We want a delivery robot for hotels. It takes room-service orders and parcels from the desk to the room, through corridors and lifts, so night staff can stay downstairs. It needs two separate cabins, each for 10 kg with at least 15 litres of free room. Cabin floors should be at least 350 mm up so guests don't kneel. We plan on 2,000 a year, a mid-priced product. We assemble and test in house, with some machining and sheet work of our own, and regular suppliers for castings, plastics, rubber, electronics, coatings and extrusions.

It must turn on the spot within a 600 mm circle, stand no taller than 1,100 mm and weigh no more than 65 kg empty. Loaded, it should do at least 1 m/s, climb and park on a 1 in 10 ramp, and cross 10 mm lift sills and 30 mm gaps. It runs ten hours, then charges on our existing dock: two level contacts, 110 and 136 mm above the floor, 29.2 V at up to 7.5 A. The battery must come out without lifting the body off.

Guests and children will be all around it. Each cabin opens by itself within 3 s, presses a caught hand with no more than 50 N, and stays locked when someone pries at it with 100 N. The robot must see people, luggage and stairs, and have a stop button. It shouldn't fall over when someone pushes it at 950 mm height with a fifth of its weight. Spilled drinks must not reach the electrics, and staff must be able to roll a dead robot out of a lift by hand.

The designer's answer:

## What the corridor and the lift ask

I work with 55 kg empty and 75 kg loaded.

- Ramp, 1 in 10: 75 × 9.81 × 0.0995 = 73 N, driving or parked.
- Push: a fifth of 540 N is 108 N, at 950 mm height.
- Energy: about 50 W for electronics and lamps, plus an estimated 20 W average for driving. Ten hours need 700 Wh.
- A 30 mm gap lets a 75 mm caster wheel sink 3 mm. The 10 mm sill is the harder case.

## Layout

| Choice | Taken | Alternative, and why it loses |
|---|---|---|
| Plan | Round, 526 mm | A square inside the 600 mm circle is 424 mm wide; two 50 mm tyres on a 400 mm track need 450 |
| Stance | Frame on three casters, drive wheels sprung between them | Fixed drive wheels: a 10 mm sill under the front caster lifts the axle line 10 × 180 / 344 = 5.2 mm, so the tyres lose the floor |
| Main scanner | Lidar in a slot at 325 to 357 mm | On the head, its level scan passes over luggage and small children |
| Doors | Leaf on a parallelogram | A side-hinged leaf sweeps about 340 mm toward the guest; a roller shutter can't follow a front that curves both ways |

From the floor up come the drum base, the slot, the lower cabin, the upper cabin and the head with its screen, 1,000 mm in all. The lower cabin's inner floor is at 394 mm. Six pillars carry a deck above the battery and electronics. Four steel posts cross the slot and carry the body.

## Keeping the tyres on the floor

Both 165 mm hub wheels ride on one swing axle, pivoted 150 mm ahead of them. It has 5 degrees each way, or 150 × sin 5° = 13 mm. A cross bar joins the two arms, so under a sideways push both springs work on the far tyre.

Each spring has 4 mm wire, a 31 mm mean diameter and four coils: 81,500 × 4⁴ / (8 × 31³ × 4) = 21.9 N/mm. Fitted 10 mm short, it gives 219 N. At the tyres the pair gives 2 × 219 × 105 / 150 = 307 N, and the axle's own weight brings this to about 380 N. Thrust acts at the floor, 82.5 mm below the pivot, and adds 82.5 / 150 = 0.55 N of grip per newton.

At a 10 mm sill a caster needs a push of 0.93 times its load. The loaded front one carries an estimated 220 N, so it needs 205 N. Friction of 0.6 gives 228 N before thrust adds any. The tyres themselves need friction of 0.54. Stiffer springs would unload the casters of the empty robot.

## Drive, brakes and doors

| Axis | Needs | Has |
|---|---|---|
| Each wheel | 73 × 0.0825 / 2 = 3.0 N m on the ramp | 5.5 N m rated, 12 peak |
| Both brakes | 73 N | 2 × 5 / 0.0825 = 121 N |
| Each door | Seal force of about 2 N at 179 mm, 0.4 N m, plus friction | 2 N m rated, limited to 3 |

At 140 rpm the speed is 1.2 m/s. A quick stop at rated torque gives 133 / 75 = 1.8 m/s², so 0.41 m on the level. Two range sensors look at the floor 520 mm ahead of the front caster. Downhill on the ramp only 60 N is left for braking, so software must hold it to about 0.8 m/s there. A pull knob in the rear skirt frees the spring brakes by cable.

Each door comes forward at most 135 mm and ends 298 mm to the left without turning. Two goose-neck arms on an upright shaft carry it, and a guide link keeps it parallel. The arms leave the hub rearward and reach round the jamb. A worm motor holds the door, and a ring on its pin slips at 4 N m. A square-ended solenoid bolt locks it. The lifting ramp is on the door's hook, out of a card's reach.

## Cabins that drain forward

Each cabin is a moulded tub, closed up to its lip. Thresholds run from the lip to the front, each with a curb behind. Behind the arms and under the top one, the upper cabin averages 288 × 289 × 208 mm, or 17 litres. The lower one is taller. Curbs also surround the front posts and the lidar on the base.

## Materials and processes at 2,000 a year

| Pieces | Material | Process and what it asks |
|---|---|---|
| Base plate, caster bridges | S235, 4 mm | Laser cut, bridges bent; 10 mm corners beside the axle, where the springs bend the plate |
| Trays, floor, shelf, roof, small brackets | DC01, 1.5 to 3 mm | Laser cut, bent where needed, zinc plated; bearing seats reamed |
| Deck | 6061-T6, 4 mm | Laser cut; about 2 kg where steel would be 6 |
| Wheel carriers | 6061-T6 | Milled from flat bar; axle and bush seats in one set-up |
| Rocker blocks, axle caps | 6061-T6 | Sawn extrusion, so one constant section |
| Uprights | 6063-T6 | Sawn 20 × 20 slotted profile |
| Pillars, tray and spring posts; body posts | 6061-T6; 11SMnPb30 | Bar, faced and tapped |
| Door arms, links, shafts | S355 | Laser cut and sawn; arms welded to shafts, then reamed in line |
| Door carriers | 5052-H32, 2 mm | Laser cut, bent |
| Shells, skirts, doors, tubs, pods | ABS | Moulded, with draft and cored bosses |
| Cap, hood | PC-ABS | Moulded, painted |
| Light rail, badge; side strips | PC; acrylic | Moulded in colour |
| Pivots; shaft pins | C360 brass; 303 stainless | Turned |
| Boards | FR4 | Etched and populated |

Volume repays moulds for the skin. The metalwork needs no stamping dies.

## Bought parts and leads

Bought are the hub motors with brakes, driver, computers, lidar, cameras, sonars, screen, contact strip, casters, door motors, bolts and a 25.6 V, 30 Ah battery. Two boards of our own distribute power and run the doors; a third lights the badge.

The harness crosses the slot in a 40 mm tube behind the lidar and parts at inline plugs on the uprights; the floor sensors' leads unplug at the sensors. The contact strip's lead unplugs at the power board, which is reached through the hatch opening once the steel stop is out. Wheel leads have slack for the axle's travel. The stop button's two contacts each cut the door drive and call for a quick stop, then drop a power relay 0.9 s later. The power board watches a resistor at the end of the contact strip, so a pressed strip or a cut lead also calls for a quick stop.

## Building and opening it

Casters, axle and springs go on the base plate, then battery bench, electronics tray, deck and lidar. Floor, lower door, shelf, upper door and roof follow. Side shells are screwed from inside, then come head, tubs, rear shell and skirts, the front one with its contact strip stuck on. The strip's plug comes loose and is crimped on inside the skirt, since it can't pass the lead's 5 mm hole.

For the battery, staff tip off the magnetic hatch, undo two screws, lift out a steel stop, unplug the pack and slide it forward. If a door stays locked without power, the goods come out with the tub from the rear.

## Check against the brief

| Target | Verdict |
|---|---|
| 600 mm circle; 1,100 mm height | Met: 546 mm over the contact strip; 1,000 mm |
| 65 kg empty | 55 kg is the working mass; a sum of the pieces comes nearer 59. Within the limit as drawn, to be weighed; the larger base described below still has to be added to the sum |
| 10 kg and 15 litres per cabin; floor 350 mm up | Volume and height met: 17 litres in the smaller; 394 mm. 10 kg load to be tested |
| 1 m/s; ramp | Met by calculation: 1.2 m/s; 133 N drive and 121 N brake against 73 N |
| Sill and gap | To be tested |
| Ten hours | Not shown: 768 / 70 = 11 h, but the released brakes alone take 2 × 0.4 × 25.6 = 20 W, all that is set aside for driving. The share of time spent driving has to be settled and the sum redone, with a larger pack if it falls short; then to be tested |
| Dock | Met: contacts at 110 and 136 mm; 7.5 A fills 30 Ah in about 4 h |
| Battery out with the body on | Met: the pack is 165 mm wide, the hatch opening 180 mm |
| Door in 3 s | Met: 120 degrees at 48 degrees/s is 2.5 s, plus 0.1 s for the bolt |
| 50 N on a hand | 3 / 0.179 = 17 N along the door's path; to be tested. Missed straight ahead: over the last 10 mm of its reach, where the arms near dead centre, the door can press with more than 50 N. It needs a mount that yields or a sensor that stops it |
| 100 N of prying | To be tested |
| Push of a fifth of its weight | Missed: pushed diagonally, over the trailing front caster and one tyre, with the weight centred over the axle, 540 × 127 / 950 = 72 N at best, against 108 |
| Seeing people, luggage and stairs | Sensors fitted; to be tested |
| Stop button | Met: at the rear, 942 mm up |
| Spills; rolling a dead robot | To be tested |
| Mid-range price; 2,000 a year | Not costed: pieces, moulds and assembly have to be priced, and the buyer asked for a target |

The push is the main weakness. The single front caster already swivels close to the skirt, and a pair far enough out would leave the skirt no room to lean inside the 600 mm circle. So before release the robot needs a larger base on four omni-wheels, which don't swing, in place of the casters, with every tipping line at least 0.2 × 950 = 190 mm from the weight. Whether they, the tyres and the contact strip fit the circle, lean included, has to be laid out, and their run over carpet, sills and gaps tested; four wheels may also rock on uneven floors. This base is not in the model yet, which still has the smaller one on three casters. The soft stance also lets the robot lean before it tips, and nod when it stops empty.

Sills must be taken slowly, because the jolt bends the caster bridge; the safe speed is to be tested. Wheel current and the inertial unit alone feel too little among children, so a soft contact strip runs round the front skirt from side to side, 48 to 72 mm up, where shoes meet it, and triggers the quick stop. It widens the turning circle from 529 to 546 mm. From 1.2 m/s the stop still takes 0.41 m, and the strip is only about 12 mm thick, enough at best for a stop from √(2 × 1.8 × 0.012) = 0.2 m/s. So software must slow the robot near people, and how fast it may drive there has to be tested. At the rear, contact is still felt only through wheel current and the inertial unit, so the rear skirt needs a strip too, laid out to clear the dock; the model doesn't have it yet. An open door stands about 200 mm beyond the base on the left, which the robot must keep free when it parks.

design.py (build123d, millimetres) builds the pieces and their assembly, and ends with product, the parts list, where each made piece names the folder of its shop programs. Its other words: bodies: what moves as one, the first standing still; joins: how the copies of a body hold; joints: a tree, each at 0 in the pose drawn; stops: copies that meet at the end of a range; loops: pins that close a linkage; rolls: how it runs on the floor; springs: their two ends; cables: drawn only; order: each copy with the way it comes from, and how far; show: about six seconds of the product at work; along: threaded on before the wire is fixed; bends: pressed aside as the other moves; carries: the load of its use; yearly: how many are made in a year; spec: the ratings, loads, sizes and flows of such a product; drives: what moves each axis; tools: tool points with their payload. Part 1 of 4:

FILE: design.py
"""Hotel delivery robot: a round two-wheel base under a body with two cabins and powered plug doors."""

import math
from functools import cache

from build123d import *


SIDES = (-1, 1)
WALL, SEAM, BOND = 3, 0.8, 0.15  # moulded wall, half a door gap, adhesive film
DRAFT, PIN_DRAFT = math.tan(math.radians(1)), math.tan(math.radians(0.6))
CLEAR = {3: 3.4, 4: 4.5, 5: 5.5, 6: 6.6, 8: 9}
CLINCH_HOLE, BIG_CLINCH_HOLE, STANDOFF_HOLE, GROMMET_HOLE = 5.4, 8.7, 4.2, 18  # M4 and M6 nuts, M3 standoffs

# Skin of the base: (radius, height)
BASE_R = 263
SKIRT = [(252, 42), (259, 57), (BASE_R, 75), (BASE_R, 272), (254, 318)]
SKIRT_GROOVE = (1.5, 0.8)  # radius and depth of the line above the rolled rim
STRIP_R, STRIP_ZS, STRIP_TURN, STRIP_HOLE = 273, (48, 72), -26, 5  # contact strip on the front skirt, at the height of shoes; its lead enters beside the hatch
COVER_R, COVER_Z, COVER_TOP = 254, 318.6, 325
FOOT_R, FOOT_Z, FOOT_TOP = 246, 357, 377.4
NECK_R, NECK_TOP, NECK_EDGE = 243, FOOT_Z - 0.5, [(175, -18), (255, 62)]  # fills the slot where the lidar is blind
HATCH_HALF, HATCH_Z = 90, 126
DOCK_Y, DOCK_Z, DOCK_SIZE = 259, 163, (68, 138)  # sunk panel at the rear
SENSOR_D, SENSOR_L, RECEIVER_Z, SONAR_AT = 18, 25, 214, (90, 241, 150)  # M18 sensors
CONTACT_ZS, CONTACT_SIZE, CONTACT_PITCH, CONTACT_SLEEVE = (110, 136), (58, 12, 4), 36, 7
POWER_BUTTON_Z, STOP_BUTTON_Z, STOP_SEAT_Y, STOP_SEAT_T = 176, 942, 213, 4.2

# Skin of the body: height, half width, half depth, fullness (2 is a circle); the rear mirrors the front
BODY = [(338, 252, 249, 1.9), (378, 244, 244, 2.0), (450, 229, 235, 2.35), (530, 213, 225, 3.0), (610, 198, 216, 4.0),
        (694, 194, 211, 5.0), (800, 201, 212, 5.2), (900, 207, 213, 5.2), (978, 206, 211.5, 5.2), (1010, 204.5, 210.5, 5.2)]
CAP = [(900, 207.5, 213, 5.2), (978, 206, 211.5, 5.2), (1000, 135, 95, 7)]
BODY_Z, HEIGHT = BODY[1][0], CAP[2][0]
FRONT_SEAM_X = 153
REAR_SEAM_X = 178
CAP_EDGE = [(-260, 938), (-150, 938), (-20, 966), (260, 966)]  # lower edge of the cap, front to rear
BAND_Z, BAND_H, BAND_SUNK = 694, 28, 1
BAND_END_Y = 110
DOOR_HALF = 170
DOOR_EDGE = {"lower": [(88, 396), (DOOR_HALF, 404), (DOOR_HALF, BAND_Z - BAND_H / 2), (40, BAND_Z - BAND_H / 2), (0, 668)],
             "upper": [(0, 716), (30, BAND_Z + BAND_H / 2), (DOOR_HALF, BAND_Z + BAND_H / 2), (DOOR_HALF, 909), (77, 931), (58, 913), (38, 914), (0, 921)]}
BADGE_EDGE, BADGE_Y, BADGE_RISE, BADGE_PITCH = [(0, 670), (42, 684), (42, 703), (0, 715)], -210.6, 9, 50
RAIL_BACK_Y, CRESCENT_Y, BADGE_RIB = -206.6, -212.8, 11.5
HOOD_EDGE = [(0, 923), (38, 916), (57, 916), (83, 939), (66, 977.8)]
HOOD_SIDE = [(-212.5, 978), (-241, 953), (-214.4, 915)]  # brow, nose, chin
HOOD_SCREW, WINDOW_Z, WINDOW_SIZE, WINDOW_TILT = (61, 953), 940, (106, 11), 35
POD_FRONT = [(180, 968), (246, 890), (246, 842), (237, 815), (180, 814)]  # (x, z)
POD_PLAN = [(170, -118), (256, -84), (256, -40), (170, 2)]  # (x, y)
POD_SCREWS, POD_CABLE, POD_CABLE_D = [(-55, 836, 203.6), (-55, 896, 206.8)], (-55, 862), 12  # y, z and the skin's x
POD_WINDOW, POD_SCOOP = (233.5, 854), 24  # x, z; how far its recess runs toward the shell
SCREEN_GLASS, SCREEN_BODY = (244, 164, 2), (226, 146, 8)  # 10.1 inch panel

# Chassis
PLATE_R, PLATE_Z, PLATE_T = 246, 50, 4
PLATE_TOP = PLATE_Z + PLATE_T
PLATE_CORNER = 10  # in the cut-outs for wheels and axle caps, where the springs bend the plate
WHEEL_R, WHEEL_W, TRACK, AXLE_D, AXLE_FLAT = 82.5, 50, 400, 16, 6.5
CARRIER_X, CARRIER_W, CARRIER_BELLY, CARRIER_TOP = 140, 40, 13, 17  # 40 x 30 bar; belly and top are measured from the axle
AXLE_CAP_Z, AXLE_CAP_HALF, AXLE_SCREWS = 66, 23, (22, 30)
ROCKER_Y, ROCK = -150, 5  # 13 of travel each way; the pivot lies ahead of the axle, so a newton of thrust puts 0.55 N more on the tyres
CARRIER_ENDS = (ROCKER_Y - 15, AXLE_CAP_HALF)
ROCKER_PIN_D, ROCKER_PIN_SEAT, BUSH_D, BUSH_L = 12, 11.97, 14, 15
FLANGE_T, BUSH_OVERSIZE = 1, 0.08  # of all polymer bushes; pressed in, the bore closes by the oversize
FORK_W, FORK_L, FORK_WEB, FORK_GAP, FORK_SCREWS, FORK_DOWEL_X = 60, 36, 12, CARRIER_W + 2 * FLANGE_T + 1, (28, 20), 24
CROSS_BAR, CROSS_Y, CROSS_SEAT, CROSS_PLAY, BUFFER_D, BUFFER_T = (30, 20), -86, 2, 0.4, 20, 4
SPRING_D, SPRING_WIRE, SPRING_COILS, SPRING_FREE, SPRING_L = 35, 4, 4, 52, 42  # 22 N/mm; with the axle's weight, both put 380 N on the tyres
SPRING_Y, SPRING_Z, SPRING_POST_D, SPRING_WAY, SPRING_SEAT_D = -45, 96, 12, 17, SPRING_D + 1
SPRING_CAP, SPRING_SPIGOT = (SPRING_D, 5), (SPRING_D - 2 * SPRING_WIRE - 1, 4)  # diameter, length
BUMP_D, BUMP_BORE, BUMP_L = 24, SPRING_POST_D - 0.5, SPRING_L - SPRING_SPIGOT[1]  # it grips the post, and just touches the carrier on a level floor
SPRING_POST_L = SPRING_Z + BUMP_L - PLATE_TOP
RELEASE_AT, RELEASE_D, RELEASE_L, RELEASE_STROKE, RELEASE_ROOM = (146, 185, 148), 18, 46, 20, 54  # the knob that frees both brakes
BRAKE_LUG, BRAKE_LUG_X = (40, 16, 10), 168  # the hub's release lever in its housing
CASTER_REACH, CASTER_TURNS, CASTER_ROOM = 186, (0, -148, 148), 63  # from the centre; round from the front
CASTER_H, CASTER_R, CASTER_W, CASTER_RACE, TRAIL, CASTER_PITCH = 100, 37.5, 34, 14, 22, 45
BRIDGE_SCREWS, BRIDGE_T = (166, 44), PLATE_T  # the bridges are cut from the base plate's sheet
BRIDGE_TOP = CASTER_H + BRIDGE_T
SHEET = 3
BATTERY, BATTERY_Y, BATTERY_Z, BATTERY_PLAY = (165, 290, 100), -50, HATCH_Z + 2, 1  # it slides out through the hatch
BATTERY_TOP, BATTERY_END = BATTERY_Z + BATTERY[2], BATTERY[1] / 2
HANDLE_Z, HANDLE_H, HANDLE_REACH = 44, 16, 35
BATTERY_TRAY_T, BENCH_HALF, BENCH_END, BENCH_LIP, BENCH_ARCH, BENCH_PITCH, PAD_GAP = 2, BATTERY[0] / 2 + BATTERY_PLAY, 95, 20, 42, (194, 150), 2
BATTERY_SOCKETS = {"power": (-55, 70), "signal": (55, 70)}
GUARD_HALF, GUARD_TOP, GUARD_T, GUARD_TAB_X, GUARD_TAB = 84, 297, 2, 40, (16, 4)
TRAY_POST_D, TRAY_POST_L = 12, 179
TRAY_Z = PLATE_TOP + TRAY_POST_L
TRAY_TOP, TRAY_FRONT, TRAY_REAR = TRAY_Z + SHEET, BATTERY_Y - BATTERY_END - HANDLE_REACH - PAD_GAP, 225
GUARD_Y, TRAY_EAR_X, TRAY_EAR_W = TRAY_FRONT - GUARD_T, 76, 22
PILLAR_D, PILLAR_L, DECK_T = 16, 248, 4
DECK_Z = PLATE_TOP + PILLAR_L
DECK_TOP = DECK_Z + DECK_T
PIN_D, PIN_L, SHELF_PIN_L = 4, 10, 18  # slotted spring pins
LIDAR_Y, LIDAR_Z, LIDAR_W, LIDAR_CORNER, LIDAR_PITCH, LIDAR_HANGERS = -200, 275, 62, 4, 44, (104, 32)
CURB_H, CURB_W, GASKET_T, GASKET_GRIP = 2, 3, 1.5, 0.3  # round the openings in the base cover's ledge
DROP_SENSOR, DROP_PITCH, DROP_BRACKET_T, DROP_FOOT, DROP_TAB = (32, 12, 10), 22, 1.5, 24, 22
DROP_REACH, DROP_TURN, DROP_TILT = 196, 20, 35  # each beam meets the floor 520 ahead of the front caster and outside its tyre's track
FAN_Z, FAN_W, FAN_PITCH = 274, 50, 40
MAGNET_X, HATCH_PIN_X, MAGNET_Z, HATCH_REST_ZS = 55, 28, 186, (138, 240)


def both(*points):
    """Each point on the left, then on the right."""
    return [(s * p[0], *p[1:]) for s in SIDES for p in points]


def grid(pitch, at=(0, 0)):
    return [(at[0] + i * pitch[0] / 2, at[1] + j * pitch[1] / 2) for i in SIDES for j in SIDES]


def spread(places, points):
    """Where the points of each place lie in plan."""
    return [tuple((place * Pos(*p)).position)[:2] for place in places for p in points]


BUFFERS, SPRINGS = both((CARRIER_X, CROSS_Y)), both((CARRIER_X, SPRING_Y))
CROSS_HOLES = both((AXLE_SCREWS[0] / 2, CROSS_Y))  # in the wheel carrier
CROSS_SCREWS = both(*[(CARRIER_X + x, y) for x, y in CROSS_HOLES])
ROCKER_SCREWS = both(*grid(FORK_SCREWS, (CARRIER_X, ROCKER_Y)))
ROCKER_DOWELS = both(*[(CARRIER_X + s * FORK_DOWEL_X, ROCKER_Y) for s in SIDES])
BRIDGES = [Rot(0, 0, turn) * Pos(0, -CASTER_REACH) for turn in CASTER_TURNS]
CASTERS, CASTER_HOLES = spread(BRIDGES, [(0, 0)]), grid((CASTER_PITCH, CASTER_PITCH))
RELEASE_FEET = spread(BRIDGES[2:], CASTER_HOLES[:2])  # two screws of the right caster
BRIDGE_FEET, BENCH_SCREWS = spread(BRIDGES, grid(BRIDGE_SCREWS)), grid(BENCH_PITCH, (0, BATTERY_Y))
STRAP_H, STRAP_HOLES = BATTERY_TOP + BATTERY_PLAY - PLATE_TOP, both((33, BATTERY_Z - PLATE_TOP - 16))  # (y, z) in the bench's walls
FLOOR_SENSOR_AT = (0, 208)  # for creeping back onto the dock
DROP_PLACES, DROP_HOLES = [Rot(0, 0, s * DROP_TURN) * Pos(0, -DROP_REACH, FOOT_Z) for s in SIDES], both((9, 16))
DROP_SCREWS = spread(DROP_PLACES, DROP_HOLES)
TRAY_POSTS = [*both((112, -118)), (0, 150)]
PILLARS = both((115, -180), (183, -98), (183, 98))
POSTS = both((185, -55), (185, 122))
COVER_WELLS = both((110, -90, COVER_TOP), (222, 0, COVER_TOP), (110, 150, NECK_TOP))
COVER_SCREWS = [well[:2] for well in COVER_WELLS]
TOP_LUGS = {s: both((205, s * 108), (110, s * 204)) for s in SIDES}  # front skirt -1, rear skirt 1
LOW_LUGS = {-1: TOP_LUGS[-1], 1: [*TOP_LUGS[1][::2], (0, 232)]}
TRAY_WAYS, TRAY_TIE, DECK_TIE = both((118, -35)), (-158, 70), (-70, 110)
SKIRT_PLUG, SKIRT_PLUG_AT, CHARGE_PLUG, CHARGE_PLUG_AT = (20, 12), (-135, 156), (11, 7), (-158, 156)  # where the rear skirt unplugs
SKIRT_TIE_TURN, SKIRT_TIE_Z = 15, 255  # round from the rear; it holds the skirt's leads and their service loop above the casters
BATTERY_STOP_SCREWS = both((TRAY_EAR_X, TRAY_Z + 18))
DRIVER_AT, DRIVER, DRIVER_PITCH = (-50, 85), (150, 97, 31), (134, 70)
COMPUTER_AT, COMPUTER, COMPUTER_PITCH = (103, 118), (110, 100, 48), (90, 70)

# Body frame
FLOOR_Z, SHELF_Z, ROOF_Z, FLOOR_R, FLOOR_HALF = 388, 682, 921, 237, 220
FLOOR_TOP, SHELF_TOP, ROOF_TOP = FLOOR_Z + SHEET, SHELF_Z + SHEET, ROOF_Z + SHEET
POST_D, POST_L = 20, FLOOR_Z - DECK_TOP
PROFILE, UPRIGHT_X, UPRIGHT_YS, SLOT_LIP = 20, 161, (-90, 140), 1.8
UPRIGHTS, UPRIGHT_L = both(*[(UPRIGHT_X, y) for y in UPRIGHT_YS]), ROOF_Z - FLOOR_TOP
FRAME_BACK = UPRIGHT_YS[1] + PROFILE / 2
RISER_Y, RISER_SLOT, TUBE_D, TUBE_WALL = 25, 15, 40, 1.5  # the grommets are oblong, so that the leads pass with their plugs
FLOOR_WAY = (UPRIGHT_X, -25)  # for the leads of the drop sensors
RISERS = both((UPRIGHT_X, RISER_Y))
FOOT_SCREWS, SILL_SCREWS = both((203, -90), (203, 90)), both((70, -195))
SIDE_SCREW_ZS, REAR_SCREW_ZS, FLANGE_SCREW_Y, FLANGE_SCREW_Z = (630, 750, 885), (440, 640, 860), 36, 406
SHELL_BOSS_D, SHELL_SINK_D, SHELL_SINK = 9, 8.5, 5.5  # the heads of the shell screws lie sunk in the uprights
SHELF_FRONT, SHELF_FLANGE, RAIL_SCREW, ANGLE_LEGS, ANGLE_HOLE, ANGLE_PIN = -185, 23, (112, 699), (24, 31), 16, 24
SHELF_SCREWS = [(x, y - math.copysign(PROFILE / 2 + ANGLE_HOLE, y)) for x, y in UPRIGHTS]
LINER_HALF, LINER_FRONT, LINER_BACK, LINER_MOUTH = 149.5, -168, 194, -164.5
CABIN = {"lower": (FLOOR_TOP, SHELF_Z, 405), "upper": (SHELF_TOP, ROOF_Z, 713)}  # floor, ceiling, top of the lip
LIP_NOSE, THRESHOLD_BACK, THRESHOLD_T = (286, 7, 2), LINER_FRONT - 1, 2.2  # each liner's nose laps over the curb of its threshold
CURB_TOP = {door: CABIN[door][2] - LIP_NOSE[2] - SEAM / 2 for door in CABIN}
LINER_TOP = {door: CABIN[door][1] - 3 for door in CABIN}
LINER_SCREWS = {door: both((UPRIGHT_X, top - 11)) for door, top in LINER_TOP.items()}
HEAD_POSTS, HEAD_POST_L, CAMERA_POSTS, CAMERA_POST_L = both((165, -45), (165, 95)), 40, both((25, -165)), 25
CAP_BOSS_Z = ROOF_TOP + HEAD_POST_L
SCREEN_PC_AT, SCREEN_PC, SCREEN_PC_PITCH = (70, -60), (100, 80, 24), (80, 60)
SPEAKER_AT, ANTENNAS = (-80, 172), [(75, 150), (120, 150)]
JOINER_Z, JOINER_L, BODY_PLUG, COUPLER = 500, 38, (17, 12), (17, 18)  # where the body unplugs from the base

# Door linkage, a parallelogram
SHAFT_AT, ARM_END, LINK_SHIFT, SWING = Vector(-163, -150), Vector(10, -194), Vector(100, 8), 120
LINK_AT, LINK_END, REACH = SHAFT_AT + LINK_SHIFT, ARM_END + LINK_SHIFT, ARM_END - SHAFT_AT
ARM_BENDS, ARM_T, ARM_W = [(0, 40), (56, 40), (94, -14)], 6, 18
LOW_ARM_Z = {"lower": 409, "upper": 719}
TOP_ARM_Z = {door: CABIN[door][1] - 25 for door in CABIN}
LINK_Z = {door: CABIN[door][1] - 16 for door in CABIN}
PIVOT_D, PIVOT_BORE, SHORT_COLLAR, LONG_COLLAR, END_FLOAT = 8, 10, 3, 12, 0.25
TOP_COLLAR, TOP_FLOAT = 1.5, 1.75  # the lower arm carries the door; the upper one floats by more than welding and bending stray
PANEL_Z = {door: (LOW_ARM_Z[door] + ARM_T + FLANGE_T + SHORT_COLLAR, TOP_ARM_Z[door] - FLANGE_T - TOP_FLOAT - TOP_COLLAR) for door in CABIN}
PANEL_Y, PANEL_T, PANEL_HALF = -172, 2, 153
DOOR_SCREWS = {door: both((122, low + 30), (122, high - 30)) for door, (low, high) in PANEL_Z.items()}
SEAL_X, SEAL_SIZE, SEAL_WALL, SEAL_MARGIN = 146, (14, 8), 0.8, 6  # hollow, pressed in 0.5 on the jambs with about 2 N a door; the cabins are not airtight
BEARING_D, BEARING_SEAT = 16, 15.99  # F688 and its reamed seat
BLOCK_H, BLOCK_W, BLOCK_L, BLOCK_SCREWS = 25, 22, 34, (16, 27)
SHAFT_D, SHAFT_BORE, SHAFT_FLOAT, SHAFT_FLAT, DRIVE_END, IDLE_END, PIN_HEAD = 14, 10, 1, 3, 24, 6, 3
SHAFT_WALL, SHAFT_SEAT_L = 2.5, 34
RING_AT, RING_L, RING_GROOVE = 13, 10, 8.5  # tolerance ring BN 10 x 10
SHOULDERS = {"lower": (FLOOR_TOP + 1, SHELF_Z - 1), "upper": (SHELF_TOP + BLOCK_H + 1, ROOF_Z - 1)}  # faces of the bearings
MOTOR_PITCH, MOTOR_TURN, MOTOR_H = 28, 45, 23
MOTOR_WAY, MOTOR_WAY_AT, MOTOR_COVER_T, MOTOR_COVER_HOLES = (100, 33), Pos(SHAFT_AT) * Rot(0, 0, MOTOR_TURN) * Pos(34.5, 0), 1.5, [(0, -25), (0, 25)]
MOTOR_COVER_SCREWS = spread([MOTOR_WAY_AT], MOTOR_COVER_HOLES)
MOTOR_SCREWS = [(SHAFT_AT.X, SHAFT_AT.Y + s * MOTOR_PITCH / 2) for s in SIDES]
ALONG_LINK, BEHIND_LINK = REACH.normalized(), REACH.normalized().rotate(Axis.Z, 90)
SWITCH_SHIFT = ARM_W / 2 - 1  # the link's edge reaches each switch in the last millimetre of its way
SWITCHES = [LINK_AT + ALONG_LINK * 130 + BEHIND_LINK * SWITCH_SHIFT, LINK_AT + (ALONG_LINK * 35 - BEHIND_LINK * SWITCH_SHIFT).rotate(Axis.Z, -SWING)]
SWITCH_HOLES, SWITCH_FOOT = (13, 22), 5
SWITCH_SCREWS = [(p.X, p.Y + y) for p in SWITCHES for y in SWITCH_HOLES]
SWITCH_TIE = (-130, -122)
DOOR_STOP_D, DOOR_STOP_L = 16, 16
DOOR_STOP = LINK_AT + (ALONG_LINK * 55 - BEHIND_LINK * (ARM_W + DOOR_STOP_D) / 2).rotate(Axis.Z, -SWING - 2)

# Door latches; heights are below the cabin's ceiling
LATCH, LATCH_AT, LATCH_DROP, LATCH_PITCH = (17, 28, 27), (164.5, -151), 36, 18
BOLT, BOLT_STROKE = (10, 8), 10
HOOK_DROP, HOOK_H, HOOK_TIP, HOOK_PLAY, HOOK_RAMP = 39, 40, 27, 2, (18, 10)  # the tip is measured from the bolt
HOOK_SPLAY = 18  # the hook points the way the door comes in over its last 25 mm
LATCH_BACK = LATCH_AT[0] - LATCH[0] / 2 - SHEET
LATCH_FEET = [(166, -158), (166, -116)]
LATCH_SCREWS = [(LATCH_AT[1] + s * LATCH_PITCH / 2, LATCH[2] / 2 - LATCH_DROP) for s in SIDES]

# Circuit boards and their plugs
BOARD_T, STANDOFF_L = 1.6, 10
POWER_BOARD, POWER_AT, POWER_PITCH = (200, 110), (0, -100), (190, 100)
POWER_HOLES = [(k * POWER_PITCH[0] / 2, s * POWER_PITCH[1] / 2) for k in (-1, 0, 1) for s in SIDES]
POWER_POSTS = [(POWER_AT[0] + x, POWER_AT[1] + y) for x, y in POWER_HOLES]
POWER_PLUGS = {"battery": (-90, -26), "drive": (-90, 24), "charge": (-16, 47), "halt": (16, 46), "fan": (43, 47), "computer": (62, 47), "bus": (79, 47),
               "button": (-2, 36), "dock receiver": (9, 36), "left sonar": (20, 36), "right sonar": (31, 36), "rear floor": (42, 36),
               "strip": (-70, -48), "left floor": (-50, -48), "lidar": (22, -47), "signal": (46, -47), "right floor": (64, -48), "body": (82, -38)}
DOOR_BOARD, DOOR_BOARD_AT, DOOR_BOARD_PITCH = (140, 100), (-55, 30), (130, 90)
DOOR_PLUGS = {"body": (62, 0), "upper motor": (-42, -44), "upper open": (-20, -44), "upper shut": (-4, -44), "screen": (46, -43), "stop": (48, 42),
              "lower motor": (-64, -20), "lower open": (-64, 2), "lower shut": (-64, 18), "lights": (-46, 44), "lower latch": (-8, 44), "upper latch": (22, 44)}
BADGE_BOARD, BADGE_LEAD = (76, 20), (0, -3)


# Sketches and bodies that several pieces share

def level(z):
    return Plane.XY.offset(z)


def across(y):
    """The plane at y, drawn in (x, z); it faces the front."""
    return Plane.XZ.offset(-y)


def along(x):
    """The plane at x, drawn in (y, z); it faces the right."""
    return Plane.YZ.offset(x)


def looking_down(point, tilt):
    """The plane through a point that faces the front, tipped down."""
    return Plane(point, (1, 0, 0), Vector(0, -1, 0).rotate(Axis.X, tilt))


def outline(points, radius=0.0, grow=0.0):
    """A polygon, grown all round, with rounded corners."""
    points = list(points)
    if sum(a[0] * b[1] - a[1] * b[0] for a, b in zip(points, points[1:] + points[:1])) < 0:
        points.reverse()
    corners = [Vector(p) for p in points]
    outs = [Vector(b.Y - a.Y, a.X - b.X).normalized() for a, b in zip(corners, corners[1:] + corners[:1])]
    with BuildSketch() as sketch:
        Polygon(*[p + (a + b) * (grow / (1 + a.dot(b))) for p, a, b in zip(corners, outs[-1:] + outs, outs)], align=None)
        if radius:
            fillet(sketch.vertices(), radius)
    return sketch.sketch


def mirrored(half):
    return [*half, *[(-x, z) for x, z in reversed(half) if x]]


def oblong(w, h, radius=0.0, at=(0, 0)):
    with BuildSketch() as sketch, Locations(at):
        RectangleRounded(w, h, radius) if radius else Rectangle(w, h)
    return sketch.sketch


def slots(length, width, points):
    with BuildSketch() as sketch, Locations(*points):
        SlotOverall(length, width)
    return sketch.sketch


def discs(d, points=((0, 0),)):
    with BuildSketch() as sketch, Locations(*points):
        Circle(d / 2)
    return sketch.sketch


def pierce(plane, depth, *patterns):
    """Holes in the part being built; each pattern is (diameter, points)."""
    for d, points in patterns:
        extrude(plane * discs(d, points), depth, mode=Mode.SUBTRACT)


def folded(path, t):
    """The section of a sheet that lies to the left of the path, bent at an inner radius of one thickness."""
    path = [Vector(p) for p in path]
    ways = [(b - a).normalized() for a, b in zip(path, path[1:])]
    lefts = [Vector(-w.Y, w.X) for w in ways]
    other = [p + (a + b) * (t / (1 + a.dot(b))) for p, a, b in zip(path, lefts[:1] + lefts, lefts + lefts[-1:])]
    with BuildSketch() as sketch:
        add(outline([(p.X, p.Y) for p in path + other[::-1]]))
        for near, far, a, b in zip(path[1:], other[1:], ways, ways[1:]):
            for corner, radius in zip((near, far), (2 * t, t) if a.cross(b).Z > 0 else (t, 2 * t)):
                fillet(sketch.vertices().sort_by_distance(corner)[0], radius)
    return sketch.sketch


def taper(at, way, d, length, slope):
    """A drafted pin or hole: d across where it starts."""
    return Solid.make_cone(d / 2, d / 2 + slope * length, length, Plane(at, z_dir=way))


def bosses(seats, way, within, floor, d=7.5, pilot=3.5, length=60):
    """Screw bosses on the part being built: from their seats to the wall, cored down to it."""
    for seat in seats:
        add(taper(seat, way, d, length, PIN_DRAFT) & within)
        add(taper(seat, way, pilot, length, -PIN_DRAFT) & floor, mode=Mode.SUBTRACT)


def lug(x, y, z, toward, up, within):
    """A lug on the part being built: it lies on a plate at z and runs along y to the wall."""
    stations = [(-8, 14, WALL - 0.2), (-1, 14.4, WALL), (1.8, 14.6, WALL), (70, 18, WALL + 1.3)]
    add(Solid.make_loft([(across(y + toward * s) * oblong(w, t, at=(x, z + up * WALL / 2))).wire() for s, w, t in stations], True) & within)


def lug_reliefs(lugs):
    """Notches the sketch being drawn where the lugs thicken."""
    for x, y in lugs:
        width = 60 if abs(x) > 1 else 20
        add(oblong(width, 60, 2, (x + math.copysign(width / 2 - 10, x), y + math.copysign(36, y))), mode=Mode.SUBTRACT)


def ring(z, a, b, n, inset=0.0):
    """A level section of the body, a superellipse, set in by a wall."""
    points = []
    for k in range(48):
        c, s = -math.sin(k * math.pi / 24), math.cos(k * math.pi / 24)
        r = (abs(c) ** n + abs(s) ** n) ** (-1 / n)
        normal = Vector(math.copysign(abs(c) ** (n - 1), c) / a, math.copysign(abs(s) ** (n - 1), s) / b).normalized()
        points.append(Vector(a * r * c, b * r * s, z) - normal * inset)
    return Wire([Edge.make_spline(points, periodic=True, parameters=list(range(49)))])


@cache
def skin(inset=0.0):
    return Solid.make_loft([ring(*row, inset) for row in BODY])


@cache
def cap_body(inset=0.0):
    skirt, eave, top = CAP
    return Solid.make_loft([ring(skirt[0] - inset, *skirt[1:], inset), ring(eave[0] - 0.8 * inset, *eave[1:], inset), ring(top[0] - inset, *top[1:])], True)


@cache
def drum(inset=0.0):
    """The skirt's body; set in, it runs past both rims."""
    rows, past = [(r - inset, z) for r, z in SKIRT], 40 * bool(inset)
    low, high = (rows[0][0], rows[0][1] - past), (rows[-1][0], rows[-1][1] + past)
    with BuildPart() as part:
        with BuildSketch(Plane.XZ):
            with BuildLine():
                ThreePointArc(*rows[:3])
                Polyline(*dict.fromkeys([*rows[2:], high, (0, high[1]), (0, low[1]), low, rows[0]]))
            make_face()
        revolve(axis=Axis.Z)
    return part.part


def dish(r_rim, z_rim, r_floor, z_floor, corner, inset=0.0):
    """A round tray's body, with a rounded edge at its floor."""
    z_floor += math.copysign(inset, z_rim - z_floor)
    with BuildPart() as part:
        with BuildSketch(Plane.XZ) as section:
            add(outline([(0, z_rim), (r_rim - inset, z_rim), (r_floor - inset / 2, z_floor), (0, z_floor)]))
            fillet(section.vertices().sort_by_distance((r_floor, z_floor, 0))[0], corner - inset)
        revolve(axis=Axis.Z)
    return part.part


def cover_body(inset=0.0):
    with BuildPart() as part:
        with BuildSketch(level(COVER_Z)) as neck:
            Circle(NECK_R - inset)
            add(outline(mirrored([*NECK_EDGE, (NECK_EDGE[1][0], 300)]), 0, -inset), mode=Mode.INTERSECT)
            fillet(neck.vertices(), 20 - inset)
        extrude(amount=NECK_TOP - COVER_Z - inset, taper=2)
        fillet(part.edges().group_by(Axis.Z)[-1], 4 - inset)
        add(dish(COVER_R, COVER_Z, COVER_R - 3, COVER_TOP, 6, inset))
    return part.part


def foot_body(inset=0.0):
    return dish(FOOT_R, FOOT_TOP, FOOT_R - 2, FOOT_Z, 5, inset)


def door_outline(door, grow):
    return outline(mirrored(DOOR_EDGE[door]), 6, grow)


def hatch_outline(grow):
    return oblong(2 * (HATCH_HALF + grow), 300 + 2 * grow, 8, (0, HATCH_Z + 150))


def crescent_outline(grow=0.0):
    with BuildSketch() as sketch:
        with BuildLine():
            ThreePointArc((-41, 678), (0, 648), (41, 678))
            Polyline((41, 678), (0, 665), (-41, 678))
        make_face()
        fillet(sketch.vertices(), 2)
        if grow:
            offset(amount=grow)
    return sketch.sketch


def under_cap(lift):
    """All that lies below the cap's edge at the sides and the rear."""
    edge = [(y, z + lift) for y, z in CAP_EDGE]
    with BuildPart() as part:
        extrude(Plane.YZ * outline([(edge[0][0], BODY_Z), *edge, (edge[-1][0], BODY_Z)]), 280, both=True)
    return part.part


@cache
def between_sides():
    """What the side shells leave to sill, doors, cap and rear shell."""
    low, top, jamb, seam = DOOR_EDGE["lower"][1][1] - SEAM, DOOR_EDGE["upper"][3][1] + SEAM, DOOR_HALF + SEAM, FRONT_SEAM_X + SEAM / 2
    with BuildPart() as part:
        with BuildSketch(Plane.XZ) as front:
            add(outline(mirrored([(seam, 300), (seam, low - 1.8), (jamb, low), (jamb, top), (seam, top + 4.2), (seam, 1050)])))
            fillet(front.vertices().filter_by(lambda v: abs(v.X) > DOOR_HALF), 6)
        extrude(amount=300)
        extrude(Plane.XZ * oblong(2 * REAR_SEAM_X + SEAM, 750, at=(0, 675)), -300)
    return part.part


def hood_body(inset=0.0):
    edge = mirrored(HOOD_EDGE)
    nose_z = HOOD_SIDE[1][1]
    narrow = [(0.88 * x, nose_z + 0.94 * (z - nose_z)) for x, z in edge]
    nose = Vector(HOOD_SIDE[1])
    brow, chin = (tuple(nose + (Vector(p) - nose) * 2.2)[:2] for p in HOOD_SIDE[::2])
    with BuildPart() as part:
        loft([across(-204) * outline(edge, 8 - inset, -inset), across(-244) * outline(narrow, 8 - inset, -inset)], ruled=True)
        extrude(Plane.YZ * outline([brow, HOOD_SIDE[1], chin], 4 - inset, -inset), 100, both=True, mode=Mode.INTERSECT)
    return part.part


def window_plane(depth):
    """The hood's downward face at the window, so far inside; it faces out."""
    y = HOOD_SIDE[1][0] + (HOOD_SIDE[1][1] - WINDOW_Z) * math.tan(math.radians(WINDOW_TILT))
    return looking_down((0, y, WINDOW_Z), WINDOW_TILT).offset(-depth)


def pod_body(inset=0.0):
    with BuildPart() as part:
        extrude(Plane.XZ * outline(POD_FRONT, 14 - inset, -inset), 150, both=True)
        extrude(level(780) * outline(POD_PLAN, 0, -inset), 220, mode=Mode.INTERSECT)
        ends = part.faces().filter_by(lambda f: abs(f.normal_at().Y) > 0.5)
        fillet(ends.edges(), 4 - inset)
    return part.part


def pod_plane(depth, side=1):
    """A pod's front face at the window, so far inside; x runs outward and y up."""
    (x0, y0), (x1, y1) = POD_PLAN[:2]
    run = Vector(side * (x1 - x0), y1 - y0).normalized()
    at = Vector(side * POD_WINDOW[0], y0 + (POD_WINDOW[0] - x0) * (y1 - y0) / (x1 - x0), POD_WINDOW[1])
    normal = run.cross(Vector(0, 0, 1))
    return Plane(at - normal * (side * depth), run, normal)


def pod_window_outline(grow=0.0, inboard=7):
    return outline([(-inboard, 31), (7, 31), (7, -12), (1, -32), (2 - inboard, -32), (-inboard, -12)], 2.5, grow)


def liner_body(door, inset=0.0):
    (floor, _, lip), top = CABIN[door], LINER_TOP[door]

    def plan(z):
        half, back = (size - inset - (top - z) * DRAFT for size in (LINER_HALF, LINER_BACK))
        front = LINER_FRONT + inset + (lip - z) * DRAFT
        with BuildSketch(level(z)) as sketch:
            add(outline(mirrored([(half, front), (half, back)])))
            fillet(sketch.vertices().group_by(Axis.Y)[-1], 25 - inset)
        return sketch.sketch

    with BuildPart() as part:
        loft([plan(floor + inset), plan(top + inset)], ruled=True)
        fillet(part.edges().group_by(Axis.Z)[0].sort_by(Axis.Y)[1:], 8 - inset)
    return part.part


def rear_well(x, z, inset=0.0):
    return taper((x, FRAME_BACK + inset * WALL / 2, z), (0, 1, 0), 14 - 2 * inset, 70, DRAFT)


def cover_well(x, y, top, inset=0.0):
    return taper((x, y, DECK_TOP + inset * WALL / 2), (0, 0, 1), 14 - 2 * inset, top - DECK_TOP - 1, DRAFT)


def cable_slots(width, points=((0, 0),)):
    with BuildSketch() as sketch, Locations(*points):
        SlotCenterToCenter(RISER_SLOT, width, rotation=90)
    return sketch.sketch


# Mouldings of the base

def skirt_half(end, drilled):
    """It is lifted onto pins under the deck and screwed from below, so it comes off with the body in place."""
    with BuildPart() as part:
        add(drum())
        add(drum(WALL), mode=Mode.SUBTRACT)
        radius, depth = SKIRT_GROOVE
        revolve(Plane.XZ * discs(2 * radius, [(BASE_R + radius - depth, SKIRT[2][1])]), Axis.Z, mode=Mode.SUBTRACT)
        split(bisect_by=Plane((0, end * SEAM / 2, 0), z_dir=(0, end, 0)))  # seam at the sides
        for x, y in TOP_LUGS[end]:
            lug(x, y, DECK_Z, end, -1, drum(2))
        for x, y in LOW_LUGS[end]:
            lug(x, y, PLATE_Z, end, -1, drum(2))
        if drilled:
            pierce(level(DECK_Z), -WALL, (CLEAR[4], TOP_LUGS[end]))
            pierce(level(PLATE_Z), -WALL, (CLEAR[4], LOW_LUGS[end]))
    return part.part


def make_front_skirt(drilled=True):
    with BuildPart() as part:
        add(skirt_half(-1, drilled))
        extrude(Plane.XZ * hatch_outline(SEAM / 2), 300, mode=Mode.SUBTRACT)
        if drilled:
            pierce(STRIP_WAY, 10, (STRIP_HOLE, [(0, 0)]))
    return part.part


def dock_panel(inset=0.0):
    """The sunk panel's room in the rear skirt, grown by a wall."""
    w, h = (size + 2 * inset for size in DOCK_SIZE)
    with BuildPart() as part:
        extrude(across(DOCK_Y - inset) * oblong(w, h, 8 + inset, (0, DOCK_Z)), -12, taper=-5)
    return part.part


def sonar_seats(inset=0.0):
    """The flared rooms of both sonars in the rear skirt, grown by a wall."""
    return [taper((x, y - inset, z), (0, 1, 0), SENSOR_D + 8 + 1.5 * inset, 24, 0.3) for x, y, z in both(SONAR_AT)]


def release_pocket(inset=0.0):
    """The room round the brake release knob, grown by a wall; the knob's bracket closes it"""
    x, y, z = RELEASE_AT
    return taper((x, y + SEAM, z), (0, 1, 0), RELEASE_ROOM + 1.6 * inset, 60, 0.08)


def make_rear_skirt(drilled=True):
    with BuildPart() as part:
        add(skirt_half(1, drilled))
        for wall, room in zip([dock_panel(WALL), release_pocket(WALL), *sonar_seats(WALL)], [dock_panel(), release_pocket(), *sonar_seats()]):
            add(wall & drum(2))
            add(room, mode=Mode.SUBTRACT)
        pierce(across(DOCK_Y), WALL, (CONTACT_SLEEVE + 0.3, both(*[(CONTACT_PITCH / 2, z) for z in CONTACT_ZS])), (SENSOR_D + 0.3, [(0, RECEIVER_Z)]),
               (19.3, [(0, POWER_BUTTON_Z)]))  # 19 mm panel button
        pierce(across(SONAR_AT[1]), WALL, (SENSOR_D + 0.3, both(SONAR_AT[::2])))
        extrude(Plane.ZX.offset(240) * slots(40, 4, [(FAN_Z, 9 * k) for k in range(-4, 5)]), 30, mode=Mode.SUBTRACT)  # fan outlet
    return part.part


def make_hatch():
    """The battery's door. Pressed at its top with about 25 N, it tips over its upper rests and stands 15 out at the bottom."""
    with BuildPart() as part:
        add(drum())
        add(drum(WALL), mode=Mode.SUBTRACT)
        extrude(Plane.XZ * hatch_outline(-SEAM / 2), 300, mode=Mode.INTERSECT)
        split(bisect_by=level(COVER_Z - 1.5 * SEAM), keep=Keep.BOTTOM)
        bosses(both((MAGNET_X, GUARD_Y, MAGNET_Z)), (0, -1, 0), drum(2), drum(2.5), 13, 8.5)
        pierce(across(GUARD_Y), 3, (10.1, both((MAGNET_X, MAGNET_Z))))
        bosses(both(*[(MAGNET_X, GUARD_Y, z) for z in HATCH_REST_ZS]), (0, -1, 0), drum(2), drum(2.5))
        bosses(both((HATCH_PIN_X, GUARD_Y + 3, HATCH_REST_ZS[0])), (0, -1, 0), drum(2), drum(2.5))  # hollow locating pins
        chamfer(part.edges().group_by(Axis.Y)[-1].group_by(SortBy.RADIUS)[-1], 0.8)
    return part.part


def lidar_outline(grow, at=(0, LIDAR_Y)):
    return oblong(LIDAR_W + 2 * grow, LIDAR_W + 2 * grow, LIDAR_CORNER + grow, at)


def make_base_cover():
    with BuildPart() as part:
        add(cover_body())
        add(cover_body(WALL), mode=Mode.SUBTRACT)
        for well in COVER_WELLS:
            add(cover_well(*well))
            add(cover_well(*well, 2), mode=Mode.SUBTRACT)
        for curb in (lidar_outline(1 + CURB_W), discs(POST_D + 1 + 2 * CURB_W, POSTS[::2])):  # spills run off the ledge
            extrude(level(COVER_TOP) * curb, CURB_H, taper=2)
        pierce(level(DECK_TOP), POST_L, (CLEAR[4], COVER_SCREWS), (POST_D + 1, POSTS), (TUBE_D + 1, RISERS[1:]))
        extrude(level(DECK_TOP) * lidar_outline(1), 30, mode=Mode.SUBTRACT)
    return part.part


# Mouldings of the body

def make_foot_ring():
    with BuildPart() as part:
        add(foot_body())
        add(foot_body(WALL), mode=Mode.SUBTRACT)
        for x, y in FOOT_SCREWS:
            add(taper((x, y, FLOOR_Z), (0, 0, -1), 7.5, FLOOR_Z - FOOT_Z - 2, PIN_DRAFT))
            add(taper((x, y, FLOOR_Z), (0, 0, -1), 3.5, FLOOR_Z - FOOT_Z - 2.5, -PIN_DRAFT), mode=Mode.SUBTRACT)
        pierce(level(FOOT_Z), WALL + 1, (POST_D + 1, POSTS), (TUBE_D + 1, RISERS[1:]))
        extrude(level(FOOT_Z) * MOTOR_WAY_AT * oblong(*MOTOR_WAY, 6), WALL + 1, mode=Mode.SUBTRACT)  # the lower door motor comes out here
        for place in DROP_PLACES:  # the drop sensors go in and look out here
            extrude(place * oblong(DROP_SENSOR[0] + 4, 40, 3, (0, -16)), WALL + 1, mode=Mode.SUBTRACT)
        for x, y in MOTOR_COVER_SCREWS + DROP_SCREWS:  # heat-set inserts
            add(taper((x, y, FOOT_Z + 9), (0, 0, -1), 9, 7, PIN_DRAFT))
        pierce(level(FOOT_Z), 9, (5, MOTOR_COVER_SCREWS + DROP_SCREWS))
    return part.part


def panel(sketch, outer=0.0, inner=WALL):
    """The part of the body's skin that lies in front of a sketch."""
    with BuildPart() as part:
        extrude(sketch, 300)
        add(skin(outer), mode=Mode.INTERSECT)
        add(skin(inner), mode=Mode.SUBTRACT)
    return part.part


SILL_TOP = DOOR_EDGE["lower"][0][1] - SEAM


def under_door(drop):
    """All under the lower door's edge, from the front back to the liner."""
    (x0, z0), (x1, z1) = DOOR_EDGE["lower"][:2]
    edge = [(x0, z0 - SEAM - drop), (x1, z1 - SEAM - drop), (x1, BODY_Z - 20)]
    return Solid.extrude((across(THRESHOLD_BACK) * outline(mirrored(edge))).face(), (0, -100, 0))


def make_sill():
    """Its top runs back to the liner as a threshold with a curb, so that spills leave by the front"""
    half = FRONT_SEAM_X - SEAM / 2
    with BuildPart() as part:
        add(under_door(0))
        extrude(level(FLOOR_TOP) * oblong(2 * DOOR_HALF - 16, WALL, at=(0, THRESHOLD_BACK - WALL / 2)), CURB_TOP["lower"] - FLOOR_TOP, taper=1)
        add(under_door(WALL), mode=Mode.SUBTRACT)
        add(skin(WALL - 1), mode=Mode.INTERSECT)
        for s in SIDES:  # its ends lie behind the side shells
            add(panel(Plane.XZ * oblong(40, 40, at=(s * (half + 19), FLOOR_TOP)), 0, WALL + 1), mode=Mode.SUBTRACT)
        add(panel(Plane.XZ * outline(mirrored([(half, BODY_Z), (half - 30 * PIN_DRAFT, BODY_Z + 30)]))) & under_door(0))
        extrude(level(FLOOR_TOP) * discs(8, SILL_SCREWS), 2)
        pierce(level(FLOOR_TOP), SILL_TOP - FLOOR_TOP, (CLEAR[3], SILL_SCREWS))
    return part.part

@cache
def make_right_shell(drilled=True):
    with BuildPart() as part:
        add(panel(along(140) * oblong(560, 620, at=(0, 670))))
        add(under_cap(-SEAM / 2), mode=Mode.INTERSECT)
        add(between_sides(), mode=Mode.SUBTRACT)
        extrude(Plane.YZ * slots(400, BAND_H, [(BAND_END_Y - 200, BAND_Z)]), 300, mode=Mode.SUBTRACT)
        seats = [(UPRIGHT_X + PROFILE / 2, y, z) for y in UPRIGHT_YS for z in SIDE_SCREW_ZS]
        bosses(seats, (1, 0, 0), skin(2), skin(2.5), SHELL_BOSS_D)
        bosses([(FLOOR_HALF, s * FLANGE_SCREW_Y, FLANGE_SCREW_Z) for s in SIDES], (1, 0, 0), skin(2), skin(2.5))
        for y, z, x in POD_SCREWS:  # flat seats on both faces
            extrude(along(x + 0.5) * discs(10, [(y, z)]), -WALL - 1)
            pierce(along(x + 1), -WALL - 2, (CLEAR[4], [(y, z)]))
        if drilled:
            pierce(along(190), 30, (POD_CABLE_D, [POD_CABLE]))
    return part.part


def make_left_shell():
    with BuildPart() as part:
        mirror(make_right_shell(), Plane.YZ)
    return part.part


def make_rear_shell():
    """The service cover"""
    with BuildPart() as part:
        add(panel(Plane.ZX * oblong(620, 2 * REAR_SEAM_X - SEAM, at=(670, 0))))
        add(under_cap(-SEAM / 2), mode=Mode.INTERSECT)
        for x, z in both(*[(UPRIGHT_X, z) for z in REAR_SCREW_ZS]):
            add(rear_well(x, z) & skin(2))
            add(rear_well(x, z, 2), mode=Mode.SUBTRACT)
            pierce(across(FRAME_BACK), -WALL, (CLEAR[4], [(x, z)]))
        extrude(across(STOP_SEAT_Y) * discs(34, [(0, STOP_BUTTON_Z)]), STOP_SEAT_T)
        pierce(across(STOP_SEAT_Y + 1), 7, (22.3, [(0, STOP_BUTTON_Z)]))  # IEC 60947-5-1, 22 mm
        extrude(across(190) * slots(56, 3, [(SPEAKER_AT[0], ROOF_TOP + 5 + 7 * k) for k in range(4)]), -30, mode=Mode.SUBTRACT)
    return part.part


def door_skin(door):
    with BuildPart() as part:
        add(panel(Plane.XZ * door_outline(door, -SEAM)))
        bosses([(x, PANEL_Y - PANEL_T, z) for x, z in DOOR_SCREWS[door]], (0, -1, 0), skin(2), skin(2.5))
    return part.part


def make_lower_door():
    with BuildPart() as part:
        add(door_skin("lower"))
        extrude(across(CRESCENT_Y) * crescent_outline(0.3), 2, dir=(0, 1, 0))
        extrude(across(CRESCENT_Y) * crescent_outline(0.3), 2, dir=(0, -1, 0), mode=Mode.SUBTRACT)
    return part.part


def make_upper_door():
    return door_skin("upper")


def make_crescent():
    with BuildPart() as part:
        extrude(Pos(0, -BAND_Z) * crescent_outline(), 2, dir=(0, 0, 1))
    return part.part


def rail_flange(up, back):
    """A drafted flange behind the light rail, drawn in (y, z): its outer face, then its inner one."""
    root, run = BAND_Z + up * (BAND_H - SEAM) / 2, back - BADGE_Y
    tip = root + up * run * DRAFT
    return [(BADGE_Y, root), (back, tip), (back, tip - up * THRESHOLD_T), (BADGE_Y, root - up * (THRESHOLD_T + 0.2))]


RAIL_FLANGES = [rail_flange(1, THRESHOLD_BACK), rail_flange(-1, SHELF_FRONT - 0.5)]


def make_light_rail():
    """Its flanges box in the lights; the upper one is the cabin's threshold, which falls to the front from a curb"""
    with BuildPart() as part:
        for section in RAIL_FLANGES:
            extrude(Plane.YZ * outline(section), DOOR_HALF - 1, both=True)
        extrude(level(CURB_TOP["upper"]) * oblong(2 * DOOR_HALF - 2, THRESHOLD_T, at=(0, THRESHOLD_BACK - THRESHOLD_T / 2)), -WALL)
        add(skin(BAND_SUNK + 1), mode=Mode.INTERSECT)
        add(panel(Plane.XZ * oblong(2 * DOOR_HALF, BAND_H - SEAM, at=(0, BAND_Z)), BAND_SUNK, BAND_SUNK + WALL))
        extrude(across(RAIL_BACK_Y) * oblong(86, BAND_H - 3, 2, (0, BAND_Z)), RAIL_BACK_Y - BADGE_Y)
        extrude(across(-200) * oblong(62, 16, 3, (0, BAND_Z)), 20, mode=Mode.SUBTRACT)
        bosses(both((RAIL_SCREW[0], SHELF_FRONT, RAIL_SCREW[1])), (0, -1, 0), skin(WALL), skin(3.5))
    return part.part


@cache
def make_right_light_strip():
    with BuildPart() as part:
        add(panel(along(DOOR_HALF + SEAM) * slots(400 - 0.6, BAND_H - 0.6, [(BAND_END_Y - 200, BAND_Z)]), BAND_SUNK, 4))
        add(panel(along(DOOR_HALF + SEAM) * slots(412, BAND_H + 12, [(BAND_END_Y - 200, BAND_Z)]), WALL + BOND, 4.8))  # bonding flange
    return part.part


def make_left_light_strip():
    with BuildPart() as part:
        mirror(make_right_light_strip(), Plane.YZ)
    return part.part


def badge_body(inset=0.0):
    edge = [(x, z - BAND_Z) for x, z in mirrored(BADGE_EDGE)]
    with BuildPart() as part:
        loft([outline(edge, 8 - inset, -inset), level(BADGE_RISE - inset) * outline(edge, 5 - inset, -inset - 3)], ruled=True)
        add(taper((0, 2, BADGE_RISE - inset), (0, 0, 1), 22 - inset, 1.5, -1))
    return part.part


def make_badge():
    with BuildPart() as part:
        add(badge_body())
        add(badge_body(2), mode=Mode.SUBTRACT)
        rib = Plane.YZ * outline([(BADGE_RIB + s * half, z) for s, half, z in ((-1, 0.6, 0), (1, 0.6, 0), (1, 0.75, BADGE_RISE), (-1, 0.75, BADGE_RISE))])
        add(Solid.extrude((Pos(-50, 0) * rib).face(), (100, 0, 0)) & badge_body(1))  # closes on the rail, so that drips stay off the board
        for seat in both((BADGE_PITCH / 2, 0, BADGE_Y - RAIL_BACK_Y)):
            add(taper(seat, (0, 0, 1), 5.8, 11.5, PIN_DRAFT))
            add(taper(seat, (0, 0, 1), 2.4, 11, -PIN_DRAFT), mode=Mode.SUBTRACT)
    return part.part


def pod_opening():
    """The scoop that the pane lies in, and the camera's slit."""
    with BuildPart() as part:
        extrude(pod_plane(1) * pod_window_outline(0.45, POD_SCOOP), 80, dir=(0, -1, 0))
        extrude(pod_plane(2.5) * oblong(7, 40, 3, (0, 7)), 2, dir=(0, -1, 0))
    return part.part


@cache
def make_right_pod():
    with BuildPart() as part:
        add(pod_body())
        add(pod_body(2.5), mode=Mode.SUBTRACT)
        add(skin(-BOND), mode=Mode.SUBTRACT)
        bosses([(x + 0.5, y, z) for y, z, x in POD_SCREWS], (1, 0, 0), pod_body(1.5), pod_body(2))
        add(pod_opening(), mode=Mode.SUBTRACT)
    return part.part


def make_left_pod():
    with BuildPart() as part:
        mirror(make_right_pod(), Plane.YZ)
    return part.part


def make_pod_window():
    with BuildPart() as part:
        extrude(pod_window_outline(), 0.75, both=True)
    return part.part


def below_cap():
    """All under the cap's rim: at the front it dips to the upper door, and is notched for the camera."""
    with BuildPart() as part:
        add(under_cap(SEAM / 2))
        extrude(across(-170) * oblong(2 * FRONT_SEAM_X - SEAM, 100, at=(0, 955)), 100, mode=Mode.SUBTRACT)
        extrude(across(-170) * door_outline("upper", SEAM), 90)
        extrude(across(-170) * outline(mirrored([(52, 900), (49, 971)])), 90)
    return part.part


def make_cap(drilled=True):
    with BuildPart() as part:
        add(cap_body())
        add(cap_body(WALL), mode=Mode.SUBTRACT)
        add(below_cap(), mode=Mode.SUBTRACT)
        w, h, t = SCREEN_GLASS
        extrude(level(HEIGHT - t - 2.4) * oblong(w + 5, h + 5, 12), 2)
        extrude(level(HEIGHT - t) * oblong(w + 0.6, h + 0.6, 10.3), t, mode=Mode.SUBTRACT)
        extrude(level(HEIGHT) * oblong(SCREEN_BODY[0] + 2, SCREEN_BODY[1] + 2, 3), -8, mode=Mode.SUBTRACT)
        bosses([(x, y, CAP_BOSS_Z) for x, y in HEAD_POSTS + CAMERA_POSTS], (0, 0, 1), cap_body(2), cap_body(2.5), 10, 4.8)
        pierce(level(CAP_BOSS_Z), 9, (5, HEAD_POSTS + CAMERA_POSTS))  # heat-set inserts
        if drilled:
            pierce(across(-205), 10, (CLEAR[3], both(HOOD_SCREW)))
    return part.part


def make_hood():
    with BuildPart() as part:
        add(hood_body())
        add(hood_body(2.5), mode=Mode.SUBTRACT)
        bosses(both((HOOD_SCREW[0], -210, HOOD_SCREW[1])), (0, -1, 0), hood_body(1.5), hood_body(2), 5.8, 2.5)
        add(cap_body(-0.05), mode=Mode.SUBTRACT)
        extrude(across(-215) * slots(*WINDOW_SIZE, [(0, WINDOW_Z)]), 40, mode=Mode.SUBTRACT)
    return part.part


def make_hood_window():
    with BuildPart() as part:
        extrude(slots(112, 18, [(0, -1.5)]), 1.5)
    return part.part


def liner(door, drilled):
    """A wipe-clean tub with a low lip in front; its left wall is notched for the door's arms, above the lip"""
    floor, ceiling, lip = CABIN[door]
    with BuildPart() as part:
        add(liner_body(door))
        add(liner_body(door, WALL), mode=Mode.SUBTRACT)
        extrude(level(lip) * oblong(320, 20, at=(0, LINER_MOUTH - 10)), ceiling - lip, mode=Mode.SUBTRACT)
        extrude(level(lip) * oblong(*LIP_NOSE[:2], 1, (0, LINER_FRONT + 2 - LIP_NOSE[1] / 2)), -LIP_NOSE[2])
        for notch in arm_notches(door):
            add(notch, mode=Mode.SUBTRACT)
        if door == "upper":  # relief over the screws of the end switches
            extrude(level(floor) * oblong(176, 40, 3, (-14, -152)), 0.8, mode=Mode.SUBTRACT)
        for x, z in LINER_SCREWS[door]:  # ears that bear on the rear uprights
            loft([level(LINER_TOP[door] - drop) * oblong(w, t, at=(x - math.copysign(1.5, x), FRAME_BACK + t / 2)) for drop, w, t in ((0, 23, WALL + 0.1), (20, 22, WALL - 0.1))])
        if drilled:
            pierce(across(FRAME_BACK), -WALL - 1, (CLEAR[4], LINER_SCREWS[door]))
    return part.part


def arm_notches(door):
    """A slide forms the lower one, the core the upper."""
    low, top, ceiling, back = LOW_ARM_Z[door], TOP_ARM_Z[door], CABIN[door][1], SHAFT_AT.Y + ARM_BENDS[0][1] + ARM_W / 2 + 2
    window = outline([(-180, low - 2.5), (back, low - 2.5), (back, low + ARM_T + 2.5), (-180, low + ARM_T + 2.5)], 2)
    notch = outline([(-180, top - 3), (back, top - 3), (back + 2, ceiling + 2), (-180, ceiling + 2)])
    return [Solid.extrude((along(-200) * sketch).face(), (66, 0, 0)) for sketch in (window, notch)]


def make_lower_liner(drilled=True):
    return liner("lower", drilled)


def make_upper_liner(drilled=True):
    return liner("upper", drilled)


# Sheet metal

def make_base_plate():
    with BuildPart() as part:
        with BuildSketch() as plan:
            Circle(PLATE_R)
            for s in SIDES:
                add(oblong(120, 172, PLATE_CORNER, (s * 230, 0)), mode=Mode.SUBTRACT)
                add(oblong(100, 56, PLATE_CORNER, (s * 164, 0)), mode=Mode.SUBTRACT)
            for place in BRIDGES:
                add(place * Rot(0, 0, -90) * slots(2 * CASTER_ROOM + 100, 2 * CASTER_ROOM, [(50, 0)]), mode=Mode.SUBTRACT)
            fillet(plan.vertices().filter_by(lambda v: math.hypot(v.X, v.Y) > PLATE_R - 1), 3)
            lug_reliefs(LOW_LUGS[-1] + LOW_LUGS[1])
        extrude(amount=PLATE_T)
        pierce(Plane.XY, PLATE_T, (CLEAR[6], TRAY_POSTS + PILLARS + ROCKER_SCREWS + SPRINGS), (BIG_CLINCH_HOLE, BRIDGE_FEET), (4, BENCH_SCREWS + LOW_LUGS[-1] + LOW_LUGS[1]),
               (PIN_D, ROCKER_DOWELS), (SENSOR_D + 0.3, [FLOOR_SENSOR_AT]))
    return part.part


def make_caster_bridge():
    rise = CASTER_H - PLATE_TOP
    with BuildPart() as part:
        extrude(Plane.XZ * folded(mirrored([(-BRIDGE_SCREWS[0] / 2 - 9, 0), (-CASTER_ROOM, 0), (-CASTER_ROOM, rise)]), BRIDGE_T), 34, both=True)
        pierce(Plane.XY, rise + BRIDGE_T, (CLEAR[6], grid(BRIDGE_SCREWS) + CASTER_HOLES))
    return part.part


def make_release_bracket():
    """Holds the brake release knob on the right caster's bridge."""
    (x, y, z), half = RELEASE_AT, RELEASE_ROOM / 2 + WALL
    height, (toe_x, toe_y) = z - BRIDGE_TOP, RELEASE_FEET[1]
    with BuildPart() as part:
        with BuildSketch() as foot:
            add(outline([(x + half, y - 12), (x - half, y - 12), (toe_x - 12, toe_y), (toe_x + 2, toe_y - 14), (x + half, y - 22)]))
            fillet(foot.vertices().sort_by(Axis.Y)[:3], 5)
        extrude(amount=SHEET)
        extrude(along(x) * folded([(y - 12, 0), (y, 0), (y, height + half)], SHEET), half, both=True)
        fillet(part.edges().filter_by(Axis.Y).group_by(Axis.Z)[-1], 8)
        pierce(Plane.XY, SHEET, (CLEAR[6], RELEASE_FEET))
        pierce(across(y), SHEET, (RELEASE_D + 0.3, [(x, height)]))
    return part.part


def make_battery_tray():
    """A bench for the battery, with a fixed stop behind and slots for the loose stop in front."""
    t, top = BATTERY_TRAY_T, BATTERY_Z - PLATE_TOP
    half, slot_y = BENCH_HALF - t, GUARD_Y + GUARD_T / 2 - BATTERY_Y
    with BuildPart() as part:
        extrude(across(BENCH_END) * folded(mirrored([(-BENCH_PITCH[0] / 2 - 8, 0), (-half, 0), (-half, top - t)]), t), BENCH_END + 7 - slot_y)
        extrude(Plane.YZ * oblong(200, 2 * (top - BENCH_LIP), 10, (-BENCH_END - 100, 0)), BENCH_PITCH[0], both=True, mode=Mode.SUBTRACT)  # over the front caster
        extrude(Plane.YZ * oblong(CROSS_BAR[0] + 10, 2 * BENCH_ARCH, 5, (CROSS_Y - BATTERY_Y, 0)), BENCH_PITCH[0], both=True, mode=Mode.SUBTRACT)  # over the cross bar
        extrude(Plane.YZ * folded([(0, top - t), (BATTERY_END + t, top - t), (BATTERY_END + t, top + 22)], t), 28, both=True)
        for x, y in both((GUARD_TAB_X, slot_y)):
            extrude(level(top - t) * oblong(GUARD_TAB[0] + 0.4, GUARD_T + 0.4, at=(x, y)), t, mode=Mode.SUBTRACT)
        pierce(Plane.XY, t, (CLEAR[4], grid(BENCH_PITCH)))
        pierce(along(-BENCH_HALF), 2 * BENCH_HALF, (CLINCH_HOLE, STRAP_HOLES))
    return part.part


def make_battery_strap():
    """A loose tunnel that guides the battery."""
    outside = BENCH_HALF + BATTERY_TRAY_T
    with BuildPart() as part:
        extrude(Plane.XZ * folded(mirrored([(-BENCH_HALF, STRAP_HOLES[0][1] - 8), (-BENCH_HALF, STRAP_H)]), BATTERY_TRAY_T), 45, both=True)
        pierce(along(-outside), 2 * outside, (CLEAR[4], STRAP_HOLES))
    return part.part


def make_battery_stop():
    """Holds the battery in and walls off the electrics behind the hatch: two tabs below, two screws above."""
    height = GUARD_TOP - BATTERY_Z
    with BuildPart() as part:
        with BuildSketch():
            add(oblong(2 * GUARD_HALF, height, 6, (0, height / 2)))
            for tab in both((GUARD_TAB_X, 0)):
                add(oblong(GUARD_TAB[0], 2 * GUARD_TAB[1], 1.5, tab))
        extrude(amount=GUARD_T)
        pierce(Plane.XY, GUARD_T, (CLEAR[4], [(x, z - BATTERY_Z) for x, z in BATTERY_STOP_SCREWS]), (8, both((HATCH_PIN_X, HATCH_REST_ZS[0] - BATTERY_Z))))
    return part.part
